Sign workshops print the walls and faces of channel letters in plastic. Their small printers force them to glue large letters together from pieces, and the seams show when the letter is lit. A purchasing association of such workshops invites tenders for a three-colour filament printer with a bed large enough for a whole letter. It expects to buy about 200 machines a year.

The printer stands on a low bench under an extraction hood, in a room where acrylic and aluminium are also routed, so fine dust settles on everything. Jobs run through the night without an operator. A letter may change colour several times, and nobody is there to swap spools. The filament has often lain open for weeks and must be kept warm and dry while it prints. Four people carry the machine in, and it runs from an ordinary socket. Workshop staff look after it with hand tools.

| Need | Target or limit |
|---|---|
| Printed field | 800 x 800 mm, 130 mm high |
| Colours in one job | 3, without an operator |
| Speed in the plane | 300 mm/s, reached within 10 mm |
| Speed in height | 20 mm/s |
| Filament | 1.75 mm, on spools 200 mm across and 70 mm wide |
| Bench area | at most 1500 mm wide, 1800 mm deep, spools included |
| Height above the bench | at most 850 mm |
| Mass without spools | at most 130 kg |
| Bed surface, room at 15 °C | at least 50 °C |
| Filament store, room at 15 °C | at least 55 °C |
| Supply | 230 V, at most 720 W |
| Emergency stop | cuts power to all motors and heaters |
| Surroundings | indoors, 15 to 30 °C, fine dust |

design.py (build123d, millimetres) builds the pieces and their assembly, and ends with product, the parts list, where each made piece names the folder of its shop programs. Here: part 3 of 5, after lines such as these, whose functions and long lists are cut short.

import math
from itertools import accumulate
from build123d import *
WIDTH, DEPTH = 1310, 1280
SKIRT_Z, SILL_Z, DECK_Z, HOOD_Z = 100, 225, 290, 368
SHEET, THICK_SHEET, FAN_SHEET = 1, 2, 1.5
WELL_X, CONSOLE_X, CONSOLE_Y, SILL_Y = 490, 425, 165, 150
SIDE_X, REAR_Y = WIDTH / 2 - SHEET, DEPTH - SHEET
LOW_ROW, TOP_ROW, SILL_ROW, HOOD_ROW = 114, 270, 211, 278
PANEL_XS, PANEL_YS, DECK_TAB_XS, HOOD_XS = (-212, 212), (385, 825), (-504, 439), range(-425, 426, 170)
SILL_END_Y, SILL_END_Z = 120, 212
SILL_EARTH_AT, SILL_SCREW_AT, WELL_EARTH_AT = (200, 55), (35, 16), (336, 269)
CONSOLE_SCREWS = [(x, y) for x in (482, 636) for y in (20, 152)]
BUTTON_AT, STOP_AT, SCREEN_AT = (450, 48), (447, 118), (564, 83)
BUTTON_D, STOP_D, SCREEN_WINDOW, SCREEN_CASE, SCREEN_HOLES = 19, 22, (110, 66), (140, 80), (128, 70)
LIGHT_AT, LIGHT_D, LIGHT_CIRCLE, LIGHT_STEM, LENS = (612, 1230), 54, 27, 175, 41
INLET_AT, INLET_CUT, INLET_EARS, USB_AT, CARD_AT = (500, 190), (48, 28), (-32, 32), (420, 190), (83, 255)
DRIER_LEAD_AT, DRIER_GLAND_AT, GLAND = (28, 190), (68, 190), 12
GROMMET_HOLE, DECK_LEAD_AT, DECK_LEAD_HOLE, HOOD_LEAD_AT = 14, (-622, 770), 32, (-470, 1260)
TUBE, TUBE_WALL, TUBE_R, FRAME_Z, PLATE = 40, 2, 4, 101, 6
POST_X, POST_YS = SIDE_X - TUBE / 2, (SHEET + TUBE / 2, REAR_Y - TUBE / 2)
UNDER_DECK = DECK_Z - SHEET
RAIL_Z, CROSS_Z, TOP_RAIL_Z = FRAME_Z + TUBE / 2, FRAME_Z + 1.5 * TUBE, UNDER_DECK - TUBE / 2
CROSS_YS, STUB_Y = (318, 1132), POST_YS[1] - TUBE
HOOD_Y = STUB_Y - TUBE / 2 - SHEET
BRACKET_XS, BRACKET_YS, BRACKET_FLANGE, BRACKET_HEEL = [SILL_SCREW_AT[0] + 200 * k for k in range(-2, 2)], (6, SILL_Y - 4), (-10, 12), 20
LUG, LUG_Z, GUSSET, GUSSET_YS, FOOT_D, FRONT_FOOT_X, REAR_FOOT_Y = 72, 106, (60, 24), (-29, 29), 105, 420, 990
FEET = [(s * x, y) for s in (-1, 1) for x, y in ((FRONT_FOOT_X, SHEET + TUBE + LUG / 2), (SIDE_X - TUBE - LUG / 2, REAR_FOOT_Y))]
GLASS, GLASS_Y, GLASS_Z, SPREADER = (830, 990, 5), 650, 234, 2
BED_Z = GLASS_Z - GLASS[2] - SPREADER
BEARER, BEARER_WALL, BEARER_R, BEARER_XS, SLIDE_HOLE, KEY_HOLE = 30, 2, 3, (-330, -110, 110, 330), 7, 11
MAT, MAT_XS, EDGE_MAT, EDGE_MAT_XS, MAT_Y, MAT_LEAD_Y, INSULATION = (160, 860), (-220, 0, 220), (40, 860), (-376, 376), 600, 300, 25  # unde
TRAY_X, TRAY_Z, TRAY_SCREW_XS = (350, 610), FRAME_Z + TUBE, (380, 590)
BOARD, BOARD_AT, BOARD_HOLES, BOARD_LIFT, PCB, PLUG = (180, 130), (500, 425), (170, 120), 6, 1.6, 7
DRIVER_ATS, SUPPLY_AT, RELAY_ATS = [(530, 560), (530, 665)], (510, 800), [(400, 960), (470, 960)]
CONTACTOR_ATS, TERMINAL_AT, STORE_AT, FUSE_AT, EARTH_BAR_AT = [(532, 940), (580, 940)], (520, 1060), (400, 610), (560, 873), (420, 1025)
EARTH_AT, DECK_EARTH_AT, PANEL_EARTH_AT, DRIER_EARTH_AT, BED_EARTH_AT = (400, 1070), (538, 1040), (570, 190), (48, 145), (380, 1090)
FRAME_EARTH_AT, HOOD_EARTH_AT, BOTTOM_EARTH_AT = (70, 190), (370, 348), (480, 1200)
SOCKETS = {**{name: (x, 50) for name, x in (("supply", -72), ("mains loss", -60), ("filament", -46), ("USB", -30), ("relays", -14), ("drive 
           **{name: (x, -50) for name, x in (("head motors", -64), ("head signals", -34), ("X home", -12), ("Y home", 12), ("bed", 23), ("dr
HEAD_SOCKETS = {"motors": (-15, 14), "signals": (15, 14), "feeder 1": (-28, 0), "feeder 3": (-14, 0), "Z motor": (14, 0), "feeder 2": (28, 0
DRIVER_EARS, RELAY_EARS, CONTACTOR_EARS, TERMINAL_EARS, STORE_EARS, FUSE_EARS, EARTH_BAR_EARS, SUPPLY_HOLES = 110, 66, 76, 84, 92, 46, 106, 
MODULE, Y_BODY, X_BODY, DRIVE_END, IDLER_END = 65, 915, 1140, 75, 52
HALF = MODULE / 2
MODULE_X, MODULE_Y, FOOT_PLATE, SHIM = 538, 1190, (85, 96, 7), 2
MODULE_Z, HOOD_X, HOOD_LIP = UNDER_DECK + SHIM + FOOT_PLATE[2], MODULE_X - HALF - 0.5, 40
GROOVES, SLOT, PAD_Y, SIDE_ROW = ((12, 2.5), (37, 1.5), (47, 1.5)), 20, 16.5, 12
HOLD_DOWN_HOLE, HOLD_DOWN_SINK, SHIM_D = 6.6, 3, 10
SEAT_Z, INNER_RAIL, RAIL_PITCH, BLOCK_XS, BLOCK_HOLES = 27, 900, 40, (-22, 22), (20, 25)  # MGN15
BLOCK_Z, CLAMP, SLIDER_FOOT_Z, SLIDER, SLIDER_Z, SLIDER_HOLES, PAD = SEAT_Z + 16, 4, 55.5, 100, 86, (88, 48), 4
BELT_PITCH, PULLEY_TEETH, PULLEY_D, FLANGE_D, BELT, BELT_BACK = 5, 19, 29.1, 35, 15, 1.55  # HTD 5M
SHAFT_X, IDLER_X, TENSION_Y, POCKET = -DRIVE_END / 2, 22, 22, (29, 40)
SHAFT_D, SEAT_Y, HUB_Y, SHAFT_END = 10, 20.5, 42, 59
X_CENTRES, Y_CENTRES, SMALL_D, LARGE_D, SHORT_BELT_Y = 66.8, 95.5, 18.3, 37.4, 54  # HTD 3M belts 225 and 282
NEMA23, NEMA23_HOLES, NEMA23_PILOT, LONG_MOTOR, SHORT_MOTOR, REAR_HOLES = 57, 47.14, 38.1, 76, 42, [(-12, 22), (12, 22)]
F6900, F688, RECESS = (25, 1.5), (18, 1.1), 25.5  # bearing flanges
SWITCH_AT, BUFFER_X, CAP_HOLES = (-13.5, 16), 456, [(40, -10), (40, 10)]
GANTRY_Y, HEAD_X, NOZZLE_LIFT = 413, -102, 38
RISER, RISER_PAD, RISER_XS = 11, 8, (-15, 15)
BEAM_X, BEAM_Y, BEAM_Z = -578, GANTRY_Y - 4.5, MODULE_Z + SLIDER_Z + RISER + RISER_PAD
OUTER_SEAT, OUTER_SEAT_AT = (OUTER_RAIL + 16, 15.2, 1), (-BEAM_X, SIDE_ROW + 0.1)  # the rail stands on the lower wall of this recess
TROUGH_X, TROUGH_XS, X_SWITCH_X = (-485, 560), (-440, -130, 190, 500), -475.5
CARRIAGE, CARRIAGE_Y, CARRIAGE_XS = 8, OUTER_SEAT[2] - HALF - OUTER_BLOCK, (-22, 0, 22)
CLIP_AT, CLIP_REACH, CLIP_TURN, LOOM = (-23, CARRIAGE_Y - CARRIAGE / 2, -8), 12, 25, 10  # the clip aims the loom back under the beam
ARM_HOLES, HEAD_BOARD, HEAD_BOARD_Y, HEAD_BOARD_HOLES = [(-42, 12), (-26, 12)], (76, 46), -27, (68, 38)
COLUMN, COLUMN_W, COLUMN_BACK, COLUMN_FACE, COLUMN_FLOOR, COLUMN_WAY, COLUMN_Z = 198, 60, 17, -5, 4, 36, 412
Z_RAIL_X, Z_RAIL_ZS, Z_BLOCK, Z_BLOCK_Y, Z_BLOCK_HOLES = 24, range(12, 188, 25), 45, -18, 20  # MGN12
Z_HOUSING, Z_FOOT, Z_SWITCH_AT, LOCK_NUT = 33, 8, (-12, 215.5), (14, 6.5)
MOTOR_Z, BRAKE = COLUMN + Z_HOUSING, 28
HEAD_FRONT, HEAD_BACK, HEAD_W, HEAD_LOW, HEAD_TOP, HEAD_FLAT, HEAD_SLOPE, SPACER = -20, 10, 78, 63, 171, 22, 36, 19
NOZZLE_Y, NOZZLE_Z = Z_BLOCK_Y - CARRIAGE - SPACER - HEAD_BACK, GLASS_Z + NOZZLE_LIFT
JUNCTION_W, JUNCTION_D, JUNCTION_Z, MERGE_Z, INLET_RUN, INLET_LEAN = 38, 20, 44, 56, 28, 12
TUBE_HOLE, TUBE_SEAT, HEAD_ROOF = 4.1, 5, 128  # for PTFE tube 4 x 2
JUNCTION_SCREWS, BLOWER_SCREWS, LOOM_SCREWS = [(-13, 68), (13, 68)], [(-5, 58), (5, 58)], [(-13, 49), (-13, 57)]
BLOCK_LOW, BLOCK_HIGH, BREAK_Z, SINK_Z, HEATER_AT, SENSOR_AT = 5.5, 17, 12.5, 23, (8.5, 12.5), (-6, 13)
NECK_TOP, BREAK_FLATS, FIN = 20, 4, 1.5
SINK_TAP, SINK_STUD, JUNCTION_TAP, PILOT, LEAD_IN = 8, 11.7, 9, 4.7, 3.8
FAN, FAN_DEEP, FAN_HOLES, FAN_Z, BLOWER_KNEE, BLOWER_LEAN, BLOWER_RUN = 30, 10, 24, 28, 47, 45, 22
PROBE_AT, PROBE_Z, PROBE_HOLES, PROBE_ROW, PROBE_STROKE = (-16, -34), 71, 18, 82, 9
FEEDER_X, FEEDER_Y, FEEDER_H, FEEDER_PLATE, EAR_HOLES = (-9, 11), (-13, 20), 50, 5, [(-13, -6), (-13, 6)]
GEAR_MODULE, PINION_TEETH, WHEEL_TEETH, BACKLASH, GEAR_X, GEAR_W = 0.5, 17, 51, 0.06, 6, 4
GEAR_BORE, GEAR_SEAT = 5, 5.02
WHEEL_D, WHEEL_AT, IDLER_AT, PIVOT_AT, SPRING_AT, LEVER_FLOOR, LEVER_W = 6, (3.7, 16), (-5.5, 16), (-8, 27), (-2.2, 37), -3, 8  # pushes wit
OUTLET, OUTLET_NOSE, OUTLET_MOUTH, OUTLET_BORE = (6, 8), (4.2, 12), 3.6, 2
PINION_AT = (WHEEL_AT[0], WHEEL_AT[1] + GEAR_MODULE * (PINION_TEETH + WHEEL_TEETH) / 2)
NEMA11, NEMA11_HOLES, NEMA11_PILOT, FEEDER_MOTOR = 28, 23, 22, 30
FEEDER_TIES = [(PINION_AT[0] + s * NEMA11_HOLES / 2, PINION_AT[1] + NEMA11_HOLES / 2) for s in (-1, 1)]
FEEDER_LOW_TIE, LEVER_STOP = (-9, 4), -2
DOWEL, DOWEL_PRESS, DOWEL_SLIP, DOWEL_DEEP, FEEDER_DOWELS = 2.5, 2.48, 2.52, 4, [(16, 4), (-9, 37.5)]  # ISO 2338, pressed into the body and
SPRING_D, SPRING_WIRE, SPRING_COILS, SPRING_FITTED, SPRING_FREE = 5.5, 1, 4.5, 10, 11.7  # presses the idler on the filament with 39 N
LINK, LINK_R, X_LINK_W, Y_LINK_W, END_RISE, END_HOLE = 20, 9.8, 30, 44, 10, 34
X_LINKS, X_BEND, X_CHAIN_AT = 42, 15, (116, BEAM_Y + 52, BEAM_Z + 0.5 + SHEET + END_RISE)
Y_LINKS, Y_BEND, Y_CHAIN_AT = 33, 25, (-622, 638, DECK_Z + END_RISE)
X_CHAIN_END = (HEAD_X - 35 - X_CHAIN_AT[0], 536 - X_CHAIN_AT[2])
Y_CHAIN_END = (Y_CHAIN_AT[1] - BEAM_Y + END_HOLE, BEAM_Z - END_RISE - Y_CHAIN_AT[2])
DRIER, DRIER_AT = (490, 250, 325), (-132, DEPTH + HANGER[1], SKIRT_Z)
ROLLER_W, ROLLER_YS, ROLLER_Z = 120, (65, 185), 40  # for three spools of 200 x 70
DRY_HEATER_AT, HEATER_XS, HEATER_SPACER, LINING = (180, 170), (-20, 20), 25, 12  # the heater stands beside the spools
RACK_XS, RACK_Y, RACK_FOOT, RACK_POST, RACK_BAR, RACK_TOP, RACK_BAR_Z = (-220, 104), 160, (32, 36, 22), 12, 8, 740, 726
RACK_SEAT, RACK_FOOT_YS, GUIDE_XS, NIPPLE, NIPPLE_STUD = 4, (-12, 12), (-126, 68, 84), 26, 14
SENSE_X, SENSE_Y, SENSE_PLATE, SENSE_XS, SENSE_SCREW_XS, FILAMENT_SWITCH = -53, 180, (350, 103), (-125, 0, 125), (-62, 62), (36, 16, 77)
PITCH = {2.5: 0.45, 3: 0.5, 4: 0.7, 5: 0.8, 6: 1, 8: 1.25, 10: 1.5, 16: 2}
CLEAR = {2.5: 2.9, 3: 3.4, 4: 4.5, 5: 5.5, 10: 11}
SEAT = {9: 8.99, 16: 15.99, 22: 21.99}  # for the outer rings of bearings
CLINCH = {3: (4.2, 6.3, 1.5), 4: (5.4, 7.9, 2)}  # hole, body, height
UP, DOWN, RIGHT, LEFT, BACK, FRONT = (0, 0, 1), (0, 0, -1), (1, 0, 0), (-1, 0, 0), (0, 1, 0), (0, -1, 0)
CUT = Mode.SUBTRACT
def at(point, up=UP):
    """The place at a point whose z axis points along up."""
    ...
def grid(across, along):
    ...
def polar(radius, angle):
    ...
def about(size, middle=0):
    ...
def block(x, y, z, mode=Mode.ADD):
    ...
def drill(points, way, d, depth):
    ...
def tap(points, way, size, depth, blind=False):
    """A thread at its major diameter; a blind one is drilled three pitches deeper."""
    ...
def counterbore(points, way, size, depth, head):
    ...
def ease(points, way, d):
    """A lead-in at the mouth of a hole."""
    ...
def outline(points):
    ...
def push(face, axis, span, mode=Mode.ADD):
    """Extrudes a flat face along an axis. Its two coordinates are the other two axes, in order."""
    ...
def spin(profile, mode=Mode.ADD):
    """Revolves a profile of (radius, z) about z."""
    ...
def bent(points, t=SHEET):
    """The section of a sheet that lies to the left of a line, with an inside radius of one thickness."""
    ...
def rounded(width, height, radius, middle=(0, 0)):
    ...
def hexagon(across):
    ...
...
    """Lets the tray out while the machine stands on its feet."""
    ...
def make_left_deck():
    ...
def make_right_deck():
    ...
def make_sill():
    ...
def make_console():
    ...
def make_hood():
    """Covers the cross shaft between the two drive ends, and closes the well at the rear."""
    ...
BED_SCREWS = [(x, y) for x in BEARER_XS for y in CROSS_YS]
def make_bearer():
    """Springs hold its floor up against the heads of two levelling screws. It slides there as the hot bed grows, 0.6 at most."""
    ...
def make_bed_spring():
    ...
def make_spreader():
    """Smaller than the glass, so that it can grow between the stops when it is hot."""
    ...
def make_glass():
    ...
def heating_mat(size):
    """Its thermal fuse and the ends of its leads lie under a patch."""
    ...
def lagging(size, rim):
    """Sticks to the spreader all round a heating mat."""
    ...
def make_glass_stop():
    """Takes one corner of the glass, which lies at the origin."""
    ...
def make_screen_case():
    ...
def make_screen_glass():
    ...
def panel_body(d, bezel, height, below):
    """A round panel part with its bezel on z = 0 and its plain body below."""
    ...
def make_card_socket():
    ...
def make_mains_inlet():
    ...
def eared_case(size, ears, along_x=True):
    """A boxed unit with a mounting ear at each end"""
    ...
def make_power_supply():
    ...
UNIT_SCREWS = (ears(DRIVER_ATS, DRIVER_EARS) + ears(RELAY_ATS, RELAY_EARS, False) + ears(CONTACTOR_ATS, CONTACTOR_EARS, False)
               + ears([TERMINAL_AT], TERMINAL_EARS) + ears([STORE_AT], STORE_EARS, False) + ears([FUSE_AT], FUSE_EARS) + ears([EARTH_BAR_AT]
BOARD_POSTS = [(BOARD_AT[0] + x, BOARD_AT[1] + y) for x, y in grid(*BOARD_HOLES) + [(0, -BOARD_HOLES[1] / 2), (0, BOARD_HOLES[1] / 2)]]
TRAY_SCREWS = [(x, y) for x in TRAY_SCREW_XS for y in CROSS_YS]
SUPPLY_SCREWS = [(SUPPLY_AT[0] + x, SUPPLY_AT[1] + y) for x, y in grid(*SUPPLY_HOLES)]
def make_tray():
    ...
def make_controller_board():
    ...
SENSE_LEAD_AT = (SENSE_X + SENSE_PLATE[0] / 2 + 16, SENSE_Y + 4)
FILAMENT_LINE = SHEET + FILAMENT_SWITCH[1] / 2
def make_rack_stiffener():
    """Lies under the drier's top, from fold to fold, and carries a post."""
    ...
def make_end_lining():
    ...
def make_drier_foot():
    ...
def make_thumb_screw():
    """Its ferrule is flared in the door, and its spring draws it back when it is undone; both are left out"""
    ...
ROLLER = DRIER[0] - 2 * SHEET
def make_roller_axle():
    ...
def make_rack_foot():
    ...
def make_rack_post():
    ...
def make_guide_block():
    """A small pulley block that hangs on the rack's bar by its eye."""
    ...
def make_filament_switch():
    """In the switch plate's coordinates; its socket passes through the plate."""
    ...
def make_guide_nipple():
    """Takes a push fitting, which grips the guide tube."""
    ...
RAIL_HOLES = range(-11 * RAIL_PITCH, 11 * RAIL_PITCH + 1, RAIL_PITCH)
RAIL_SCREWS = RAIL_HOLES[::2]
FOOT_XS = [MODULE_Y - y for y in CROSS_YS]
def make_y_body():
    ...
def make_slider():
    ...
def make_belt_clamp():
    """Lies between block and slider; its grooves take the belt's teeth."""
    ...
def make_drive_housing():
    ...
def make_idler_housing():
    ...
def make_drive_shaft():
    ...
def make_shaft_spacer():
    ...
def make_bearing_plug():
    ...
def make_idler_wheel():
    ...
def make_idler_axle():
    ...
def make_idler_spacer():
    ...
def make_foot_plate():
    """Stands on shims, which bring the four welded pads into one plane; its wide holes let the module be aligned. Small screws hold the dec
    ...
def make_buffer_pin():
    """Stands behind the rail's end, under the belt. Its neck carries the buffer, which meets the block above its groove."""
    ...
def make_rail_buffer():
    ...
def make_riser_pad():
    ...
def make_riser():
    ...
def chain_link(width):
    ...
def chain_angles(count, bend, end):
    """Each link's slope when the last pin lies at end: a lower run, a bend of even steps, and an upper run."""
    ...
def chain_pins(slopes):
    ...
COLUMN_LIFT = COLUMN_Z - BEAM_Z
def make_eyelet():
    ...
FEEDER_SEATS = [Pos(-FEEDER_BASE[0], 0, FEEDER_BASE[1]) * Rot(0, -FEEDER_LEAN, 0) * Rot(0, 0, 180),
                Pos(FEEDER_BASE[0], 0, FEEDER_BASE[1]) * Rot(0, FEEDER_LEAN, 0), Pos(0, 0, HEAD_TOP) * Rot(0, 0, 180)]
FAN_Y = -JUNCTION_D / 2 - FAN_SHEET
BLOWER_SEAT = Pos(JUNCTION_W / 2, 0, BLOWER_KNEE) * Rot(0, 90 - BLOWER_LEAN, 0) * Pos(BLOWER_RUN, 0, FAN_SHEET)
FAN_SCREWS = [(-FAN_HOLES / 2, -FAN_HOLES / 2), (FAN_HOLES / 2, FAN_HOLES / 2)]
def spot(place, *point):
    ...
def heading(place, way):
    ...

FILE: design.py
def make_heat_break():
    """Its pilot is screwed home on the floor of the sink's hole, and the nozzle against its other end. A spanner of 4 holds it by the flats over its neck."""
    top = SINK_Z + SINK_TAP + 3 * PITCH[6]
    with BuildPart() as part:
        cold = [(3, NECK_TOP), (3, SINK_Z + SINK_TAP - 2), (PILOT / 2, SINK_Z + SINK_TAP - 1.4), (PILOT / 2, top), (LEAD_IN / 2, top), (1, top + 1 - LEAD_IN / 2)]
        spin([(1, BREAK_Z), (2.4, BREAK_Z), (3, BREAK_Z + 0.6), (3, BLOCK_HIGH + 0.5), (1.8, BLOCK_HIGH + 0.5), (1.8, NECK_TOP), *cold])
        for s in (-1, 1):
            block((s * BREAK_FLATS / 2, s * 3), about(6), (NECK_TOP, SINK_Z), CUT)
    return part.part


def make_heater_block():
    with BuildPart() as part:
        push(rounded(16, 22.5, 1, (0, 2.25)), "z", (BLOCK_LOW, BLOCK_HIGH))
        tap([(0, 0, BLOCK_HIGH)], DOWN, 6, BLOCK_HIGH - BLOCK_LOW)
        for (y, z), d in ((HEATER_AT, 6.1), (SENSOR_AT, 3.1)):
            drill([(8, y, z)], LEFT, d, 16)
            ease([(8, y, z)], LEFT, d)
            tap([(3, y, BLOCK_LOW)], UP, 3, z - BLOCK_LOW)
    return part.part


def make_nozzle():
    """M6, 7 across the flats, with a 0.4 bore."""
    with BuildPart() as part:
        spin([(0, 0), (0.5, 0), (2.2, 2), (3, 2), (3, BREAK_Z), (0, BREAK_Z)])
        push(hexagon(7), "z", (2, 5))
        spin([(0, 0), (0.2, 0), (0.2, 0.6), (1, 2), (1, BREAK_Z), (0, BREAK_Z)], CUT)
    return part.part


def make_fan_plate():
    with BuildPart() as part:
        low, high = FAN_Z - FAN / 2 - 2, JUNCTION_SCREWS[0][1] + 6
        push(rounded(JUNCTION_W, high - low, 3, (0, (high + low) / 2)), "y", (FAN_Y, FAN_Y + FAN_SHEET))
        drill([(0, FAN_Y, FAN_Z)], BACK, FAN - 6, FAN_SHEET)
        drill([(x, FAN_Y, z) for x, z in JUNCTION_SCREWS], BACK, CLEAR[3], FAN_SHEET)
        drill([(x, FAN_Y, FAN_Z + z) for x, z in FAN_SCREWS], BACK, CLINCH[3][0], FAN_SHEET)
    return part.part


def make_blower_plate():
    """Aims the second fan at the nozzle."""
    x, run = JUNCTION_W / 2, polar(BLOWER_RUN + FAN / 2 + 2, BLOWER_LEAN - 90)
    with BuildPart() as part:
        push(bent([(x, BLOWER_SCREWS[0][1] + 4), (x, BLOWER_KNEE), (x + run[0], BLOWER_KNEE + run[1])], FAN_SHEET), "y", about(FAN + 4))
        drill([(x, y, z) for y, z in BLOWER_SCREWS], RIGHT, CLEAR[3], FAN_SHEET)
        drill([spot(BLOWER_SEAT, 0, 0, 0)], heading(BLOWER_SEAT, DOWN), FAN - 6, FAN_SHEET)
        drill([spot(BLOWER_SEAT, u, v, 0) for u, v in FAN_SCREWS], heading(BLOWER_SEAT, DOWN), CLINCH[3][0], FAN_SHEET)
    return part.part


def make_probe_bracket():
    with BuildPart() as part:
        push(bent([(PROBE_AT[1] - 7, PROBE_Z), (HEAD_FRONT, PROBE_Z), (HEAD_FRONT, PROBE_ROW + 5)]), "x", about(28, PROBE_AT[0]))
        for s in (-1, 1):
            drill([(PROBE_AT[0] + s * PROBE_HOLES / 2, PROBE_AT[1], PROBE_Z)], UP, CLEAR[3], SHEET)
            drill([(PROBE_AT[0] + s * PROBE_HOLES / 2, HEAD_FRONT, PROBE_ROW)], FRONT, CLEAR[3], SHEET)
        drill([(*PROBE_AT, PROBE_Z)], UP, 6, SHEET)
    return part.part


def make_probe_body():
    """A touch probe with its coil and light gate; the origin is the top of its flange."""
    with BuildPart() as part:
        push(rounded(26, 13, 4), "z", (-7, 0))
        spin([(0, -43), (7, -43), (10, -39), (10, -20), (9.4, -20), (9.4, -13), (10, -13), (10, -7), (0, -7)])
        drill([(0, 0, -43)], UP, 3.1, 30)
        drill([(0, 0, -13)], DOWN, 5.1, PROBE_STROKE + 2)
        drill([(s * PROBE_HOLES / 2, 0, 0) for s in (-1, 1)], DOWN, 3, 6)
    return part.part


def make_probe_pin():
    with BuildPart() as part:
        spin([(0, -65), (1, -65), (1.5, -63), (1.5, -15), (2.5, -15), (2.5, -13), (0, -13)])
    return part.part


# ================================================================ Feeders

def make_feeder_body():
    x0, x1 = FEEDER_X
    with BuildPart() as part:
        block(FEEDER_X, FEEDER_Y, (0, FEEDER_H))
        block((x0 - 8, x0), FEEDER_Y, (0, 4))
        drill([(x1, *WHEEL_AT)], LEFT, GEAR_MODULE * (WHEEL_TEETH + 2) + 1.5, x1 - GEAR_X + 0.5)
        drill([(x1, *PINION_AT)], LEFT, 11, x1 - GEAR_X + 0.5)
        drill([(x1, *WHEEL_AT)], LEFT, 9.4, x1 + 4)
        drill([(x1, *WHEEL_AT)], LEFT, SEAT[9], x1 + 8)  # for a 684 bearing
        drill([(x1, *WHEEL_AT)], LEFT, 7.5, x1 - x0)
        push(rounded(LEVER_W + 0.4, 33.4, 2.2, (0, 25.7)), "y", (FEEDER_Y[0], LEVER_FLOOR), CUT)
        push(rounded(LEVER_W + 0.4, 13, 2.2, (0, IDLER_AT[1])), "y", (LEVER_FLOOR, LEVER_STOP), CUT)
        push(rounded(5, 13, 2.2, (0, IDLER_AT[1])), "y", (LEVER_STOP, 1.5), CUT)
        drill([(0, *SPRING_AT)], FRONT, SPRING_D + 0.4, SPRING_AT[0] - LEVER_FLOOR)
        drill([(0, 0, FEEDER_H)], DOWN, 2.4, FEEDER_H)
        tap([(0, 0, FEEDER_H)], DOWN, 6, 5.2)
        drill([(0, 0, FEEDER_H)], DOWN, 5, 6.8)
        drill([(0, 0, 0)], UP, OUTLET[0] + 0.1, OUTLET[1])
        ease([(0, 0, 0)], UP, OUTLET[0] + 0.1)
        drill([(0, 0, 0)], UP, OUTLET_NOSE[0] + 0.1, OUTLET_NOSE[1] + 1)
        drill([(x0, *PIVOT_AT)], RIGHT, 2.98, x1 - x0)
        drill([(x1, y, z) for y, z in FEEDER_DOWELS], LEFT, DOWEL_PRESS, DOWEL_DEEP)
        drill([(x1, y, z) for y, z in FEEDER_DOWELS], LEFT, DOWEL - 0.2, DOWEL_DEEP + 1.5)
        counterbore([(x0, y, z) for y, z in FEEDER_TIES], RIGHT, 2.5, x1 - x0, 3.5)
        tap([(x1, *FEEDER_LOW_TIE)], LEFT, 2.5, 7, blind=True)
        drill([(x, y, 4) for x, y in EAR_HOLES], DOWN, CLEAR[3], 4)
    return part.part

def make_outlet_guide():
    """Its cone of 60 degrees catches the filament's tip 4 under the nip, and its bore runs on flush into the tube's."""
    (d, body), (nose, top), bore = OUTLET, OUTLET_NOSE, OUTLET_BORE / 2
    cone = (OUTLET_MOUTH / 2 - bore) / math.tan(math.radians(30))
    with BuildPart() as part:
        spin([(TUBE_HOLE / 2, 0), (d / 2, 0), (d / 2, body), (nose / 2, body), (nose / 2, top), (OUTLET_MOUTH / 2, top), (bore, top - cone), (bore, TUBE_SEAT), (TUBE_HOLE / 2, TUBE_SEAT)])
    return part.part


def make_feeder_plate():
    """Two dowels bring its bearing into line with the body's."""
    x0, x1 = FEEDER_X[1], FEEDER_X[1] + FEEDER_PLATE
    with BuildPart() as part:
        block((x0, x1), FEEDER_Y, (0, FEEDER_H))
        drill([(x0, *WHEEL_AT)], RIGHT, SEAT[9], 4)  # for a 684 bearing
        drill([(x0, *WHEEL_AT)], RIGHT, 7.5, FEEDER_PLATE)
        drill([(x0, *PINION_AT)], RIGHT, NEMA11_PILOT + 0.1, FEEDER_PLATE)
        drill([(x0, y, z) for y, z in FEEDER_TIES + [FEEDER_LOW_TIE]], RIGHT, CLEAR[2.5], FEEDER_PLATE)
        drill([(x0, y, z) for y, z in FEEDER_DOWELS], RIGHT, DOWEL_SLIP, FEEDER_PLATE)
    return part.part


def make_feeder_lever():
    """Its idler presses the filament on the wheel; a thumb on its upper end opens it."""
    h, back = LEVER_W / 2, SPRING_AT[0] - SPRING_FITTED + 1
    with BuildPart() as part:
        push(outline([(LEVER_STOP, 14.5), (LEVER_STOP, 17.5), (-3.5, 21), (-3.5, 29), (back, 33.5), (back, 40.5), (back - 4, 40.5), (back - 4, 31), (-10.5, 24), (-10, 13.5), (-7.5, 11.5), (-4, 11.5)]), "x", (-h, h))
        block(about(4.4), (-20, 0), (10, IDLER_AT[1] + 5.6), CUT)
        drill([(-h, *IDLER_AT)], RIGHT, 2.98, LEVER_W)
        drill([(-h, *PIVOT_AT)], RIGHT, 3.1, LEVER_W)
        drill([(0, back, SPRING_AT[1])], FRONT, SPRING_D + 0.4, 1)
    return part.part


def make_drive_wheel():
    """The knurled wheel and its shaft in one piece, about z, which is the feeder's x."""
    with BuildPart() as part:
        spin([(0, -8), (1.7, -8), (2, -7.7), (2, -4), (2.5, -4), (2.5, -2.5), (WHEEL_D / 2, -2.5), (WHEEL_D / 2, GEAR_X), (GEAR_SEAT / 2, GEAR_X), (GEAR_SEAT / 2, FEEDER_X[1]),
              (2, FEEDER_X[1]), (2, 14.7), (1.7, 15), (0, 15)])
    return part.part


def gear(teeth, bore):
    with BuildPart() as part:
        push(gear_face(teeth), "z", (0, GEAR_W))
        drill([(0, 0, 0)], UP, bore, GEAR_W)
    return part.part


def make_feeder_gear():
    return gear(WHEEL_TEETH, GEAR_BORE)


def make_feeder_pinion():
    return gear(PINION_TEETH, 4.98)


def make_feeder_spring():
    return ring(SPRING_D, SPRING_D - 2 * SPRING_WIRE, SPRING_FITTED)


# ================================================================ Places

TUBES = {"Corner post": [Pos(x * POST_X, POST_YS[y], (UNDER_DECK + FRAME_Z) / 2) * Rot(0, 0, 90 * k) for k, (x, y) in enumerate([(1, 0), (1, 1), (-1, 1), (-1, 0)])],
         "Left rail": [Pos(-POST_X, DEPTH / 2, RAIL_Z)], "Right rail": [Pos(POST_X, DEPTH / 2, RAIL_Z)], "Front rail": [Pos(0, POST_YS[0], RAIL_Z)], "Rear rail": [Pos(0, POST_YS[1], RAIL_Z)],
         "Top rail": [Pos(0, POST_YS[1], TOP_RAIL_Z)], "Cross member": [Pos(0, y, CROSS_Z) for y in CROSS_YS], "Hood stub": [Pos(x, STUB_Y, TOP_RAIL_Z) for x in HOOD_XS]}
FRAME_NUTS = [*[(f"{name}-{k}", place * seat) for name, places in TUBES.items() for k, place in enumerate(places, 1) for seat in NUT_SEATS[name]], ("Sill bracket-3", Pos(SILL_SCREW_AT[0]) * SILL_SEAT)]
LUGS = [Pos(x, y, LUG_Z) * Rot(0, 0, turn) for (x, y), turn in zip(FEET, (90, 0, 90, 180))]
LEFT_MODULE, RIGHT_MODULE = (Pos(s * MODULE_X, MODULE_Y, MODULE_Z) * Rot(0, 0, -90) for s in (-1, 1))
BEAM = Pos(BEAM_X, BEAM_Y, BEAM_Z)
MODULES, LENGTHS = [LEFT_MODULE, RIGHT_MODULE, BEAM], [Y_BODY, Y_BODY, X_BODY]
ALONG_Y, AGAINST_Y, ALONG_X = Rot(-90, 0, 0), Rot(90, 0, 0), Rot(0, 90, 0)
RAILS = [m * Pos(x, 0, SEAT_Z) for m, x in zip(MODULES, (Y_BODY / 2, Y_BODY / 2, -BEAM_X))]
SLIDERS = [m * Pos(x) for m, x in zip(MODULES, (MODULE_Y - GANTRY_Y, MODULE_Y - GANTRY_Y, HEAD_X - BEAM_X))]
IDLER_ENDS = [m * Pos(x) for m, x in zip(MODULES, LENGTHS)]
SHAFTS = [m * Pos(SHAFT_X, 0, HALF) * ALONG_Y for m in MODULES]
IDLERS = [end * Pos(IDLER_X, 0, HALF) * ALONG_Y for end in IDLER_ENDS]
DRIVES = [(LEFT_MODULE, Y_CENTRES), (BEAM, X_CENTRES)]
MOTORS = [m * Pos(SHAFT_X, -HALF, HALF + c) * AGAINST_Y for m, c in DRIVES]
STATORS = [m * Rot(0, 0, turn) for m, turn in zip(MOTORS, (90, -90))]
SMALL_PULLEYS = [m * Pos(0, 0, SHORT_BELT_Y - HALF) for m in MOTORS]
LARGE_PULLEYS = [m * Pos(SHAFT_X, -SHORT_BELT_Y, HALF) * AGAINST_Y for m, _ in DRIVES]
FOOT_PLATES = [m * Pos(x) for m in MODULES[:2] for x in FOOT_XS]
RISERS = [Pos(s * MODULE_X, GANTRY_Y, BEAM_Z - RISER) for s in (-1, 1)]
GANTRY, CAR = Pos(0, BEAM_Y, BEAM_Z), SLIDERS[2]
OUTER = GANTRY * Pos(0, OUTER_SEAT[2] - HALF, SIDE_ROW) * AGAINST_Y
CABLE_HOOD = BEAM * Pos(SHAFT_X, LONG_MOTOR - HALF, HALF + X_CENTRES)
CLIP = CAR * Pos(CLIP_AT) * Rot(0, 0, CLIP_TURN)
COL = CAR * Pos(0, CARRIAGE_Y - CARRIAGE - COLUMN_BACK, COLUMN_LIFT)
Z_RAILS = [COL * Location(Plane((s * Z_RAIL_X, COLUMN_FACE, 0), x_dir=UP, z_dir=FRONT)) for s in (-1, 1)]
Z_MOTOR, BAR_SEAT = COL * Pos(0, 0, MOTOR_Z) * Rot(0, 180, 0), COL * Pos(0, 0, MOTOR_Z + SHORT_MOTOR + BRAKE)
SWITCHES = [LEFT_MODULE * Pos(*SWITCH_AT, MODULE), GANTRY * Pos(X_SWITCH_X, SWITCH_AT[1], MODULE), COL * Location(Plane((COLUMN_W / 2, *Z_SWITCH_AT), x_dir=DOWN, z_dir=RIGHT))]
HEAD = COL * Pos(0, NOZZLE_Y, NOZZLE_Z - COLUMN_Z)
FEEDERS = [HEAD * seat for seat in FEEDER_SEATS]
WHEELS, PINIONS, PINCHES = ([f * Pos(0, *axis) * ALONG_X for f in FEEDERS] for axis in (WHEEL_AT, PINION_AT, IDLER_AT))
FEEDER_MOTORS = [f * Pos(FEEDER_X[1] + FEEDER_PLATE, *PINION_AT) * Rot(0, -90, 0) * Rot(0, 0, -90) for f in FEEDERS]
FANS, PROBE = [HEAD * Pos(0, FAN_Y, FAN_Z) * AGAINST_Y, HEAD * BLOWER_SEAT], HEAD * Pos(*PROBE_AT, PROBE_Z)
DRY, DRIER_TOP = Pos(DRIER_AT), Pos(DRIER_AT) * Pos(0, 0, DRIER[2])
SENSE, DRY_HEATER = DRIER_TOP * Pos(SENSE_X, SENSE_Y), DRY * Pos(DRY_HEATER_AT[0], SHEET + HEATER_SPACER, DRY_HEATER_AT[1])
NIPPLES = [SENSE * Pos(x, FILAMENT_LINE, 3 + FILAMENT_SWITCH[2]) for x in SENSE_XS]
FITTINGS = [f * Pos(0, 0, FEEDER_H) for f in FEEDERS] + [n * Pos(0, 0, NIPPLE) for n in NIPPLES]
GLANDS = [at((DRIER_GLAND_AT[0], y, DRIER_GLAND_AT[1]), way) for y, way in ((REAR_Y, FRONT), (DRIER_AT[1] + SHEET, BACK))]
AXLES = [DRY * Pos(-ROLLER / 2, y, ROLLER_Z) * ALONG_X for y in ROLLER_YS]
ROLLERS = [axle * Pos(0, 0, (ROLLER - ROLLER_W) / 2 + SENSE_X + x) for axle in AXLES for x in SENSE_XS]
CONSOLE_Z, LIGHT = DECK_Z + SHEET, Pos(*LIGHT_AT, DECK_Z)
EARTHS = [at((*EARTH_AT, TRAY_Z)), at((*DECK_EARTH_AT, UNDER_DECK), DOWN), at((PANEL_EARTH_AT[0], REAR_Y, PANEL_EARTH_AT[1]), FRONT),
          at((DRIER_EARTH_AT[0], DRIER_AT[1] + SHEET, DRIER_EARTH_AT[1]), BACK), at((*SILL_EARTH_AT, SILL_Z - SHEET), DOWN), at((-WELL_X - SHEET, *WELL_EARTH_AT), LEFT),
          at((BRACKET_XS[-1] + BRACKET_FLANGE[1], *FRAME_EARTH_AT), RIGHT), at((HOOD_EARTH_AT[0], REAR_Y, HOOD_EARTH_AT[1]), FRONT), at((*BOTTOM_EARTH_AT, FRAME_Z)), at((*BED_EARTH_AT, BED_Z), DOWN)]
EARTH_WALLS = THICK_SHEET, SHEET, SHEET, SHEET, SHEET, SHEET, THICK_SHEET, SHEET, SHEET
CARD = at((CONSOLE_X, *CARD_AT), LEFT)
INLET, USB = (Pos(x, DEPTH, z) * ALONG_Y for x, z in (INLET_AT, USB_AT))
CHAINS = {"Y": (Pos(Y_CHAIN_AT) * Rot(0, 0, -90), Y_LINKS, Y_BEND, Y_CHAIN_END, -1), "X": (Pos(X_CHAIN_AT), X_LINKS, X_BEND, X_CHAIN_END, 1)}
SLOPES = {axis: chain_angles(count, bend, end) for axis, (_, count, bend, end, _) in CHAINS.items()}
LINKS = {axis: [CHAINS[axis][0] * Pos(x, 0, z) * Rot(0, -a, 0) for (x, z), a in zip(chain_pins(slopes), slopes)] for axis, slopes in SLOPES.items()}
MOVING_ENDS = [place * Pos(end[0], 0, end[1]) * turn for (place, _, _, end, _), turn in zip(CHAINS.values(), (Rot(0, 180, 0), Rot(0, 0, 180)))]
SIDES = (-1, 1)


# ================================================================ Product helpers

def run(name, count, first=1):
    return [f"{name}-{k}" for k in range(first, first + count)]


def share(k, *kinds):
    """The copies of the k-th of several like units; a kind is a name, or (name, copies in each unit)."""
    kinds = [(kind, 1) if isinstance(kind, str) else kind for kind in kinds]
    return [copy for name, count in kinds for copy in run(name, count, k * count + 1)]


def put(copies, way, travel=80):
    return {"put": [copies] if isinstance(copies, str) else copies, "from": way, "travel": travel}


def group(name, first, *steps):
    return {"group": name, "steps": [{"put": [first] if isinstance(first, str) else first}, *steps]}


def made(material, finish, *names):
    return {name: {"folder": name.lower().replace(" ", "_"), "material": material, "finish": finish} for name in names}


def standard(size, *names, finish=None):
    return {name: {"bought": size, **({"finish": finish} if finish else {})} for name in names}


def unit(name, material, finish, grams, threads=()):
    return {"bought": name, "material": material, "finish": finish, "grams": grams, **({"threads": list(threads)} if threads else {})}


def threads(size, points, way, depth, male=False, pitch=None):
    return [{"male": male, "d": size, "pitch": pitch or PITCH[size], "from": p, "to": tuple(Vector(p) + Vector(way) * depth)} for p in points]


def hinge(name, on, place, way=UP, **more):
    return {"name": name, "type": "hinge", "on": on, "moves": name, "at": spot(place, 0, 0, 0), "axis": heading(place, way), **more}


def bends(slopes):
    return [b - a for a, b in zip([0] + slopes, slopes)]


def chain_joints(axis):
    return [hinge(f"{axis} link {k + 1}", f"{axis} link {k}" if k > 1 else {"Y": "frame", "X": "gantry"}[axis], place, FRONT, limp=True, range=[(-10 if k > 1 else 0) - bend, 30 - bend])
            for k, (place, bend) in enumerate(zip(LINKS[axis], bends(SLOPES[axis]))) if k]


def rolled(axis, travel):
    """An axis at some travel, with its drag chain rolled along; one link near its end follows by itself."""
    _, count, bend, end, way = CHAINS[axis]
    turns = zip(bends(chain_angles(count, bend, (end[0] + way * travel, end[1]))), bends(SLOPES[axis]))
    return {axis: travel, **{f"{axis} link {k + 1}": round(now - drawn, 3) for k, (now, drawn) in enumerate(turns) if k and k != count - 3}}


def way_through(d, body, *corners):
    """Points and directions along straight runs with rounded corners."""
    line = [Vector(p) for p in corners]
    ways = [(b - a).normalized() for a, b in zip(line, line[1:])]
    wants = [0, *[4.4 * d * math.tan(math.radians(a.get_angle(b)) / 2) + 1 for a, b in zip(ways, ways[1:])], 0]
    points = [(line[0], ways[0])]
    for k in range(1, len(line) - 1):
        share_ahead = wants[k] / (wants[k] + wants[k + 1])
        reach = min(wants[k], (line[k] - points[-1][0]).length - 0.5, (line[k + 1] - line[k]).length * share_ahead - 0.2)
        points += [(line[k] - ways[k - 1] * reach, ways[k - 1]), (line[k] + ways[k] * reach, ways[k])]
    return [[body, tuple(p), tuple(w)] for p, w in points + [(line[-1], ways[-1])]]


def in_chain(axis, lane):
    return [[f"{axis} link {k + 1}" if k else {"Y": "frame", "X": "gantry"}[axis], spot(place, LINK / 2, lane, 0), heading(place, RIGHT)] for k, place in enumerate(LINKS[axis])]


def cable(d, *runs, finish="black rubber"):
    """Each run is (body, corner, corner, ...), or the points through a drag chain."""
    return {"d": d, "finish": finish, "through": [p for r in runs for p in (way_through(d, *r) if isinstance(r, tuple) else r)]}


def arch(start, end, z=188, *over):
    """A lead on the frame that rises from one terminal, runs level over some points, and comes down on the other."""
    return "frame", start, *[(*p[:2], z) for p in (start, *over, end)], end


def to_gantry(lane, hole_y, *start):
    """From the tray across under the bed, up through the left deck and along the Y chain."""
    x, y, z = Y_CHAIN_AT[0] + lane, DECK_LEAD_AT[1] + hole_y, start[-1][2]
    hole = DECK_LEAD_AT[0] + 0.6 * lane
    return ("frame", *start, (-500, y, z), (hole, y, z), (hole, y, 327), (x, y - 75, 303), (x, Y_CHAIN_AT[1] + 10, Y_CHAIN_AT[2] + 1)), in_chain("Y", lane)


def off_y_chain(lane, y, *onward):
    """Out of the Y chain's upper end, and up close behind the beam, which comes near the Y belt cover at the end of its stroke."""
    x, z = Y_CHAIN_AT[0] + lane, BEAM_Z - END_RISE
    return "gantry", (x, BEAM_Y - 20, z - 1), (x, y, z - 3), *onward


def to_head_board(lane, x_lane, hole_y, name, plug):
    """Through both chains, and round the carriage's left to the head board."""
    y, end = X_CHAIN_AT[1] + x_lane, spot(MOVING_ENDS[1], 0, 0, 0)
    return (*to_gantry(lane, hole_y, socket(name), raised(socket(name), 191), (300, 420 + lane, 186)),
            off_y_chain(lane, 459, (-555, 459, 435 + x_lane), (TROUGH_X[0] + 25, y, X_CHAIN_AT[2]), (X_CHAIN_AT[0] - 10, y, X_CHAIN_AT[2] + 1)), in_chain("X", x_lane),
            ("carriage", (end[0] - 10, y, end[2] + 1), (end[0] - 72 - x_lane, y, end[2] + 4), (end[0] - 72 - x_lane, plug[1], end[2] + 12), raised(plug, end[2] + 12), plug))


def socket(name):
    """The back of the plug in one of the controller's sockets."""
    return BOARD_AT[0] + SOCKETS[name][0], BOARD_AT[1] + SOCKETS[name][1], TRAY_Z + BOARD_LIFT + PCB + PLUG


def head_socket(name):
    return spot(CAR, HEAD_SOCKETS[name][0], HEAD_BOARD_Y + HEAD_SOCKETS[name][1], SLIDER_Z + CARRIAGE + BOARD_LIFT + PCB + PLUG)


def terminal(unit_at, x, y, z):
    return unit_at[0] + x, unit_at[1] + y, TRAY_Z + z


def raised(point, z):
    return point[0], point[1], z


def on_head(*points):
    return "head", *[spot(HEAD, *p) for p in points]


def on_carriage(*points):
    return [spot(COL, *p) for p in points]


def module_steps(k):
    """One belt module, built on the bench."""
    way, mine = lambda w: heading(MODULES[k], w), lambda *kinds: share(k, *kinds)
    bearing = lambda name, j: [f"{name} bearing outer-{2 * k + j}", f"{name} bearing inner-{2 * k + j}"]
    shaft = ["Through shaft-1", "Drive shaft-1", "Drive shaft-2"][k]
    return [
        put(mine("Inner rail"), way(RIGHT), 1100), put(mine(("Rail screw", len(RAIL_SCREWS))), UP),
        group(f"slider {k}", mine("Slider"), put(mine(("Belt clamp", 2)), DOWN), put(mine(("Inner block", 2)), DOWN),
              *[put(pad, way((s, 0, 0))) for pad, s in zip(mine(("Slider pad", 2)), SIDES)]),
        put(f"@slider {k}", way(RIGHT), 800),
        *([put(share(j, "Buffer pin", "Rail buffer"), UP) for j in (0, 1)] if k == 2 else []),
        group(f"shaft {k}", shaft, put(bearing("Drive", 2), way(FRONT), 100)),
        group(f"drive end {k}", mine("Drive housing"), put(bearing("Drive", 1), way(FRONT)), put(mine("Drive pulley"), way(RIGHT)),
              put(f"@shaft {k}", way(BACK), 130), put(mine("Pulley set screw"), way(RIGHT)), put(mine("Shaft spacer"), way(FRONT)), *([put(f"Bearing plug-{k}", way(BACK))] if k else [])),
        put(f"@drive end {k}", way(LEFT)), put(mine(("Drive end screw", 4)), way(LEFT), 120),
        group(f"axle {k}", mine("Idler axle"), put(bearing("Idler", 2), way(BACK))),
        group(f"idler {k}", mine("Idler wheel"), put(bearing("Idler", 1), way(FRONT)), put(f"@axle {k}", way(BACK)),
              *[put(spacer, way((0, s, 0))) for spacer, s in zip(mine(("Idler spacer", 2)), SIDES)]),
        group(f"idler end {k}", mine("Idler housing"), put(f"@idler {k}", way(LEFT)), put(mine(("Tension screw", 2)), way(RIGHT))),
        put(f"@idler end {k}", way(RIGHT)), put(mine(("Idler end screw", 4)), way(RIGHT)),
        {"put": [["Y belt-1", "Y belt-2", "X belt-1"][k]], "in_place": "threaded"},  # goes open through the channel and round both wheels, and its ends are laid on the loose clamps
        put(mine(("Block screw", 8)), UP),
        *([put(mine(("Foot plate", 2)), DOWN), put(mine(("Foot plate screw", 4)), DOWN)] if k < 2 else [])]


def motor_steps(k):
    """The folded motor of the left module or the beam, with its short belt and cover."""
    way, mine, axis = lambda w: heading(DRIVES[k][0], w), lambda *kinds: share(k, *kinds), "YX"[k]
    return [put(mine("Home switch", "Home plunger"), UP), put(mine(("Switch screw", 2)), UP), put(f"{axis} motor plate-1", way(FRONT)), put(mine(("Plate screw", 4)), way(FRONT)), put(mine("Axis motor frame", "Axis motor stator", "Axis motor rotor"), way(BACK), 110),
            put(mine(("Motor screw", 4)), way(BACK), 110), put(mine("Large pulley", "Small pulley"), way(FRONT)), put(mine("Large set screw", "Small set screw"), way(RIGHT), 20),
            {"put": [f"{axis} short belt-1"], "in_place": "wound"},  # is slipped over the pulleys with the motor plate lowered in its slots
            put(f"{axis} belt cover-1", way(FRONT)), put(mine(("Cover screw", 2)), UP), put(mine("Cover end screw"), way(LEFT))]


def feeder_steps(k):
    way, mine = lambda w: heading(FEEDERS[k], w), lambda *kinds: share(k, *kinds)
    bearing = lambda j: [f"Feeder bearing outer-{2 * k + j}", f"Feeder bearing inner-{2 * k + j}"]
    return [group(f"feeder {k}", mine("Feeder body"), put(mine(("Feeder dowel", 2)), way(RIGHT)), put(bearing(1), way(RIGHT)),
                  group(f"wheel {k}", mine("Drive wheel"), put(mine("Feeder gear"), way(RIGHT))), put(f"@wheel {k}", way(RIGHT)),
                  group(f"lever {k}", mine("Feeder lever"), put(mine("Pinch bearing outer", "Pinch bearing inner"), way(DOWN)), put(mine("Pinch pin"), way(LEFT))),
                  put(mine("Feeder spring"), way(FRONT)), put(f"@lever {k}", way(FRONT)), put(mine("Pivot pin"), way(LEFT)),
                  group(f"plate {k}", mine("Feeder plate"), put(bearing(2), way(LEFT))), put(f"@plate {k}", way(RIGHT)), put(mine("Feeder plate screw"), way(RIGHT)),
                  group(f"motor {k}", mine("Feeder motor frame", "Feeder motor stator", "Feeder motor rotor"), put(mine("Feeder pinion"), way(LEFT))), put(f"@motor {k}", way(RIGHT)),
                  put(mine(("Feeder tie", 2)), way(LEFT))),
            put(mine("Outlet guide"), way(UP)), put(f"@feeder {k}", way(UP)), put(mine(("Ear screw", 2)), way(UP)), put(mine("Push fitting", "Fitting collar"), way(UP))]


def earth_steps(k, path=None):
    """The toothed washer bites into a spot that is masked for coating."""
    way_in = {"path": path} if path else {"from": heading(EARTHS[k], UP), "travel": 20}
    return [put(share(k, "Earth screw") if k < len(EARTH_WALLS) else "Earth stud-1", heading(EARTHS[k], DOWN), 20),
            *[{"put": share(k, name), **way_in} for name in ("Toothed washer", "Earth lug", "Earth nut")]]


def chain_steps(axis):
    # The links snap onto each other's pins
    links = run(f"{axis} chain link", CHAINS[axis][1])
    return [{"put": links[k::2], "in_place": "opened"} for k in (0, 1)]


if __name__ == "__main__":
    B688, B6900, B684, B623 = (8, 16, 5), (10, 22, 6), (4, 9, 4), (3, 10, 4)
    panel_screw, short_screw, small_screw, bar_screw = button_screw(4, 10), button_screw(4, 8), button_screw(3, 6), button_screw(3, 8)
    clinch4, clinch3, frame_nut, hanger_nut = clinch_nut(4), clinch_nut(3), rivet_nut(4), rivet_nut(5)
    cap = {size: cap_screw(*size) for size in [(2.5, 10), (2.5, 25), (3, 8), (3, 10), (3, 12), (3, 14), (3, 16), (3, 25), (3, 50), (4, 6), (4, 8), (4, 10), (4, 12), (4, 16), (4, 20), (4, 25),
                                               (4, 30), (4, 35), (4, 55), (5, 55)]}
    grub, short_grub, tiny_grub, sunk5, long_sunk5, sunk3 = set_screw(4, 6), set_screw(4, 4), set_screw(3, 4), sunk_screw(5, 16), sunk_screw(5, 20), sunk_screw(3, 10)
    corner_post, cross_member, pedestal, hood_stub, module_pad, foot_lug = make_corner_post(), make_cross_member(), make_pedestal(), make_hood_stub(), make_module_pad(), make_foot_lug()
    foot_gusset, foot_pad, foot_stud, nut16, hanger, sill_bracket = make_foot_gusset(), make_foot_pad(), make_foot_stud(), nut(16, 24, 14.8), make_hanger(), make_sill_bracket()
    side_panel, bearer, bed_spring, levelling_screw, glass_stop = make_side_panel(), make_bearer(), make_bed_spring(), button_screw(5, 30), make_glass_stop()
    heater_mat, edge_mat, insulation, edge_insulation = heating_mat(MAT), heating_mat(EDGE_MAT), lagging(MAT, 13), lagging(EDGE_MAT, 8)
    hold_down_screw, shim, deck_screw, gland, gland_nut = button_screw(5, 12), ring(SHIM_D, 5.1, SHIM), set_screw(4, 8), make_gland(), nut(GLAND, 18, 6)
    end_lining, drier_foot, nut10, heater_spacer, heater_screw = make_end_lining(), make_drier_foot(), nut(10, 16, 8.4), ring(8, 4.3, HEATER_SPACER), button_screw(4, 35)
    grommet, large_grommet, lens, board_spacer = make_grommet(), make_grommet(DECK_LEAD_HOLE), ring(LIGHT_D, LIGHT_D - 5, LENS), ring(6, 3.2, BOARD_LIFT)
    driver, relay, contactor, panel_nut = eared_case((100, 75, 34), DRIVER_EARS), eared_case((45, 58, 28), RELAY_EARS, False), eared_case((45, 66, 62), CONTACTOR_EARS, False), nut(STOP_D, 27, 3)
    toothed_washer, earth_lug, nut4 = ring(8, 4.3, 0.5), ring(9, 4.3, 0.8), nut(4, 7, 3.2)
    y_body, slider, belt_clamp, slider_pad, drive_housing, idler_housing = make_y_body(), make_slider(), make_belt_clamp(), pin(16, PAD), make_drive_housing(), make_idler_housing()
    inner_rail, inner_block = guide_rail(INNER_RAIL, 15, 10, RAIL_HOLES, 3, 4.5), guide_block(42, 32, 16, (15, 10), BLOCK_HOLES, 3, 4)
    z_rail, z_block = guide_rail(195, 12, 8, [z - 99.5 for z in Z_RAIL_ZS], 3, 4.5), guide_block(Z_BLOCK, 27, 13, (12, 8), (Z_BLOCK_HOLES, Z_BLOCK_HOLES), 3, 3.5)
    outer, inner = ({size: shape(*size) for size in (B688, B6900, B684, B623)} for shape in (outer_ring, inner_ring))
    drive_outer, fixed_outer = outer_ring(*B6900, F6900), outer_ring(*B688, F688)
    drive_shaft_, shaft_spacer, bearing_plug, idler_wheel, idler_axle, idler_spacer = make_drive_shaft(), make_shaft_spacer(), make_bearing_plug(), make_idler_wheel(), make_idler_axle(), make_idler_spacer()
    drive_pulley = timing_pulley(PULLEY_TEETH, PULLEY_D, FLANGE_D, BELT + 2, SHAFT_D, 3)
    large_pulley, small_pulley = timing_pulley(40, LARGE_D, 43, 10, SHAFT_D, 1.8, 24), timing_pulley(20, SMALL_D, 23, 10, 8, 1.8, 16)
    y_belt, x_belt = (belt(length + IDLER_X - SHAFT_X, PULLEY_D, PULLEY_D, BELT_BACK, BELT) for length in (Y_BODY, X_BODY))
    axis_frame, axis_stator, axis_rotor = motor_frame(NEMA23, LONG_MOTOR, NEMA23_HOLES, NEMA23_PILOT, 8), motor_stator(NEMA23, LONG_MOTOR), motor_rotor(8, LONG_MOTOR - 2, 24, 15)
    feeder_frame, feeder_stator, feeder_rotor = motor_frame(NEMA11, FEEDER_MOTOR, NEMA11_HOLES, NEMA11_PILOT, 5), motor_stator(NEMA11, FEEDER_MOTOR), motor_rotor(5, FEEDER_MOTOR - 1, 10)
    shaft_coupling, foot_plate, riser, riser_pad = jaw_coupling(25, 34, SHAFT_D + 0.02, SHAFT_D + 0.02), make_foot_plate(), make_riser(), make_riser_pad()
    buffer_pin, rail_buffer = make_buffer_pin(), make_rail_buffer()
    y_link, x_link, home_switch, home_plunger, eyelet = chain_link(Y_LINK_W), chain_link(X_LINK_W), make_home_switch(), make_home_plunger(), make_eyelet()
    feeder_body, feeder_plate, feeder_lever, drive_wheel = make_feeder_body(), make_feeder_plate(), make_feeder_lever(), make_drive_wheel()
    feeder_gear, feeder_pinion, feeder_spring, pivot_pin, pinch_pin, dowel = make_feeder_gear(), make_feeder_pinion(), make_feeder_spring(), pin(3, 16), pin(3, LEVER_W), pin(DOWEL, 2 * DOWEL_DEEP)
    outlet_guide, push_fitting, fitting_collar, fan = make_outlet_guide(), make_push_fitting(), make_fitting_collar(), make_fan()

    thumb_screw, roller_axle, roller_tube, rack_foot, rack_post = make_thumb_screw(), make_roller_axle(), ring(25, 8.1, ROLLER_W), make_rack_foot(), make_rack_post()
    rack_stiffener, guide_pulley, guide_sheave, filament_switch, guide_nipple = make_rack_stiffener(), make_guide_block(), ring(20, 4.1, 6), make_filament_switch(), make_guide_nipple()
    guides = [DRY * Pos(x, RACK_Y, RACK_BAR_Z - SKIRT_Z) for x in GUIDE_XS]

    assembly = Compound(children=[
        *[place * corner_post for place in TUBES["Corner post"]],  # Corner post
        TUBES["Left rail"][0] * make_left_rail(),  # Left rail-1
        TUBES["Right rail"][0] * make_right_rail(),  # Right rail-1
        TUBES["Front rail"][0] * make_front_rail(),  # Front rail-1
        TUBES["Rear rail"][0] * make_rear_rail(),  # Rear rail-1
        TUBES["Top rail"][0] * make_top_rail(),  # Top rail-1
        *[place * cross_member for place in TUBES["Cross member"]],  # Cross member
        *[Pos(s * MODULE_X, y, UNDER_DECK - PLATE - PEDESTAL / 2) * pedestal for s in SIDES for y in CROSS_YS],  # Pedestal
        *[Pos(s * MODULE_X, y, UNDER_DECK - PLATE) * module_pad for s in SIDES for y in CROSS_YS],  # Module pad
        *[place * hood_stub for place in TUBES["Hood stub"]],  # Hood stub
        *[Pos(x) * sill_bracket for x in BRACKET_XS],  # Sill bracket
        *[seat * frame_nut for _, seat in FRAME_NUTS],  # Frame nut
        *[TUBES[name][0] * seat * hanger_nut for name in ("Rear rail", "Top rail") for seat in HANGER_SEATS],  # Hanger nut
        *[place * seat * hanger_nut for place in TUBES["Cross member"] for seat in BED_SEATS],  # Bed nut
        *[lug * foot_lug for lug in LUGS],  # Foot lug
        *[lug * Pos(-LUG / 2, y, PLATE) * foot_gusset for lug in LUGS for y in GUSSET_YS],  # Foot gusset
        *[Pos(x, y, LUG_Z + PLATE) * nut16 for x, y in FEET],  # Weld nut
        *[Pos(x, y, LUG_Z - 14.8) * nut16 for x, y in FEET],  # Foot nut
        *[Pos(x, y) * foot_pad for x, y in FEET],  # Foot pad
        *[Pos(x, y) * foot_stud for x, y in FEET],  # Foot stud

        Pos(0, 0, 0) * make_left_deck(),  # Left deck-1
        Pos(0, 0, 0) * make_right_deck(),  # Right deck-1
        Pos(0, 0, 0) * make_sill(),  # Sill-1
        Pos(0, 0, 0) * make_console(),  # Console-1
        Pos(0, 0, 0) * make_hood(),  # Hood-1
        Pos(0, 0, 0) * make_front_panel(),  # Front panel-1
        *[Pos(s * (SIDE_X + SHEET / 2)) * side_panel for s in SIDES],  # Side panel
        Pos(0, REAR_Y) * make_rear_panel(),  # Rear panel-1
        Pos(0, 0, FRAME_Z) * make_bottom_cover(),  # Bottom cover-1
        Pos(0, 0, FRAME_Z - SHEET) * make_hatch(),  # Hatch-1
        *[at((x, y, FRAME_Z - 2 * SHEET), DOWN) * short_screw for x, y in HATCH_SCREWS],  # Hatch screw
        *[Pos(x, y, FRAME_Z) * clinch4 for x, y in HATCH_SCREWS],  # Hatch nut
        *[at((x, 0, z), FRONT) * panel_screw for x, z in FRONT_SCREWS],  # Front screw
        *[at((s * WIDTH / 2, y, z), (s, 0, 0)) * panel_screw for s in SIDES for y, z in SIDE_SCREWS],  # Side screw
        *[at((x, DEPTH, z), BACK) * panel_screw for x, z in REAR_SCREWS],  # Rear screw
        *[at((x, y, FRAME_Z - SHEET), DOWN) * panel_screw for x, y in BOTTOM_SCREWS],  # Bottom screw
        *[at((x, HOOD_Y, HOOD_ROW), FRONT) * panel_screw for x in HOOD_XS],  # Hood screw
        *[at((x + s * SHEET, SILL_END_Y, SILL_END_Z), (s, 0, 0)) * short_screw for x, s in zip((-WELL_X, CONSOLE_X), SIDES)],  # Sill screw
        Pos(*SILL_SCREW_AT, SILL_Z) * panel_screw,  # Sill top screw-1
        *[at((x, y, CONSOLE_Z)) * small_screw for x, y in CONSOLE_SCREWS],  # Console screw
        *[at((s * (SIDE_X - SHEET), y, TOP_ROW), (-s, 0, 0)) * clinch4 for s in SIDES for y in PANEL_YS],  # Flange nut
        *[at((x, 2 * SHEET, TOP_ROW), BACK) * clinch4 for x in DECK_TAB_XS],  # Tab nut
        *[at((x, y, UNDER_DECK), DOWN) * clinch4 for x, y in Y_CHAIN_SCREWS + LIGHT_SCREWS[:2]],  # Deck nut
        *[at((x, y, UNDER_DECK), DOWN) * clinch3 for x, y in CONSOLE_SCREWS],  # Console nut
        *[at((x, 2 * SHEET, SILL_ROW), BACK) * clinch4 for x in PANEL_XS],  # Sill nut
        *[at((x - s * SHEET, SILL_END_Y, SILL_END_Z), (-s, 0, 0)) * clinch4 for x, s in zip((-WELL_X, CONSOLE_X), SIDES)],  # Sill end nut
        *[at((x, y, z - SHEET), DOWN) * clinch3 for holes in STOP_SCREWS for x, y, z in holes],  # Stop nut
        *[at((INLET_AT[0] + x, REAR_Y, INLET_AT[1]), FRONT) * clinch3 for x in INLET_EARS],  # Inlet nut
        *[place * grommet for place in (Pos(*HOOD_LEAD_AT, HOOD_Z), DRIER_TOP * Pos(SENSE_LEAD_AT), LIGHT)],  # Grommet
        *[place * large_grommet for place in (Pos(*DECK_LEAD_AT, DECK_Z), *(at((DRIER_LEAD_AT[0], y, DRIER_LEAD_AT[1]), w) for y, w in ((DEPTH, BACK), (DRIER_AT[1], FRONT))))],  # Large grommet
        *[place * gland for place in GLANDS],  # Gland
        *[place * Pos(0, 0, -SHEET - 6) * gland_nut for place in GLANDS],  # Gland nut

        *[Pos(x, GLASS_Y, BED_Z) * bearer for x in BEARER_XS],  # Bearer
        *[Pos(x, y, CROSS_Z + TUBE / 2) * bed_spring for x, y in BED_SCREWS],  # Bed spring
        *[Pos(x, y, BED_Z - BEARER + BEARER_WALL) * levelling_screw for x, y in BED_SCREWS],  # Levelling screw
        Pos(0, GLASS_Y, BED_Z) * make_spreader(),  # Spreader-1
        *[Pos(x, MAT_Y, BED_Z) * heater_mat for x in MAT_XS],  # Heater mat
        *[Pos(x, MAT_Y, BED_Z) * edge_mat for x in EDGE_MAT_XS],  # Edge mat
        *[Pos(x, MAT_Y, BED_Z) * insulation for x in MAT_XS],  # Insulation
        *[Pos(x, MAT_Y, BED_Z) * edge_insulation for x in EDGE_MAT_XS],  # Edge insulation
        Pos(0, GLASS_Y, GLASS_Z) * make_glass(),  # Glass-1
        *[corner * glass_stop for corner in GLASS_CORNERS],  # Glass stop
        *[at((x, y, z + 6)) * cap[3, 10] for holes in STOP_SCREWS for x, y, z in holes],  # Stop screw

        Pos(0, 0, 0) * make_tray(),  # Tray-1
        *[at((x, y, TRAY_Z - THICK_SHEET), DOWN) * panel_screw for x, y in TRAY_SCREWS],  # Tray screw
        *[at((x, y, TRAY_Z - THICK_SHEET), DOWN) * clinch3 for x, y in UNIT_SCREWS + BOARD_POSTS],  # Tray nut
        Pos(*BOARD_AT, TRAY_Z + BOARD_LIFT) * make_controller_board(),  # Controller board-1
        *[Pos(x, y, TRAY_Z) * board_spacer for x, y in BOARD_POSTS],  # Board spacer
        *[Pos(x, y, TRAY_Z + BOARD_LIFT + PCB) * cap[3, 12] for x, y in BOARD_POSTS],  # Board screw
        *[Pos(x, y, TRAY_Z) * driver for x, y in DRIVER_ATS],  # Stepper driver
        *[Pos(x, y, TRAY_Z) * relay for x, y in RELAY_ATS],  # Heater relay
        *[Pos(x, y, TRAY_Z) * contactor for x, y in CONTACTOR_ATS],  # Contactor
        Pos(*TERMINAL_AT, TRAY_Z) * eared_case((74, 28, 18), TERMINAL_EARS),  # Terminal block-1
        Pos(*STORE_AT, TRAY_Z) * eared_case((50, 82, 30), STORE_EARS, False),  # Power loss module-1
        Pos(*FUSE_AT, TRAY_Z) * eared_case((36, 20, 22), FUSE_EARS),  # Fuse holder-1
        Pos(*EARTH_BAR_AT, TRAY_Z) * eared_case((96, 10, 12), EARTH_BAR_EARS),  # Earth bar-1
        *[Pos(x, y, TRAY_Z + 3) * cap[3, 8] for x, y in UNIT_SCREWS],  # Unit screw
        Pos(*SUPPLY_AT, TRAY_Z) * make_power_supply(),  # Power supply-1
        *[at((x, y, TRAY_Z - THICK_SHEET), DOWN) * cap[4, 6] for x, y in SUPPLY_SCREWS],  # Supply screw
        *[e * at((0, 0, -wall), DOWN) * short_screw for e, wall in zip(EARTHS, EARTH_WALLS)],  # Earth screw
        EARTHS[-1] * Pos(0, 0, -SPREADER) * clinch_stud(4, 10),  # Earth stud-1
        *[e * toothed_washer for e in EARTHS],  # Toothed washer
        *[e * Pos(0, 0, 0.5) * earth_lug for e in EARTHS],  # Earth lug
        *[e * Pos(0, 0, 1.3) * nut4 for e in EARTHS],  # Earth nut
        INLET * make_mains_inlet(),  # Mains inlet-1
        *[INLET * Pos(x, 0, 2.5) * cap[3, 8] for x in INLET_EARS],  # Inlet screw
        USB * panel_body(STOP_D, 26, 3, 24),  # USB socket-1
        USB * Pos(0, 0, -SHEET - 3) * panel_nut,  # USB nut-1
        CARD * make_card_socket(),  # Card socket-1
        CARD * Pos(0, 0, -SHEET - 3) * panel_nut,  # Card nut-1
        Pos(*SCREEN_AT, DECK_Z) * make_screen_case(),  # Screen case-1
        Pos(*SCREEN_AT, DECK_Z) * make_screen_glass(),  # Screen glass-1
        *[Pos(SCREEN_AT[0] + x, SCREEN_AT[1] + y, CONSOLE_Z) * small_screw for x, y in grid(*SCREEN_HOLES)],  # Screen screw
        Pos(*BUTTON_AT, CONSOLE_Z) * panel_body(BUTTON_D, 26, 2, 30),  # Start body-1
        Pos(*BUTTON_AT, CONSOLE_Z + 2) * pin(BUTTON_D - 1, 1),  # Start button-1
        Pos(*BUTTON_AT, DECK_Z - 3) * nut(BUTTON_D, 22, 3),  # Start nut-1
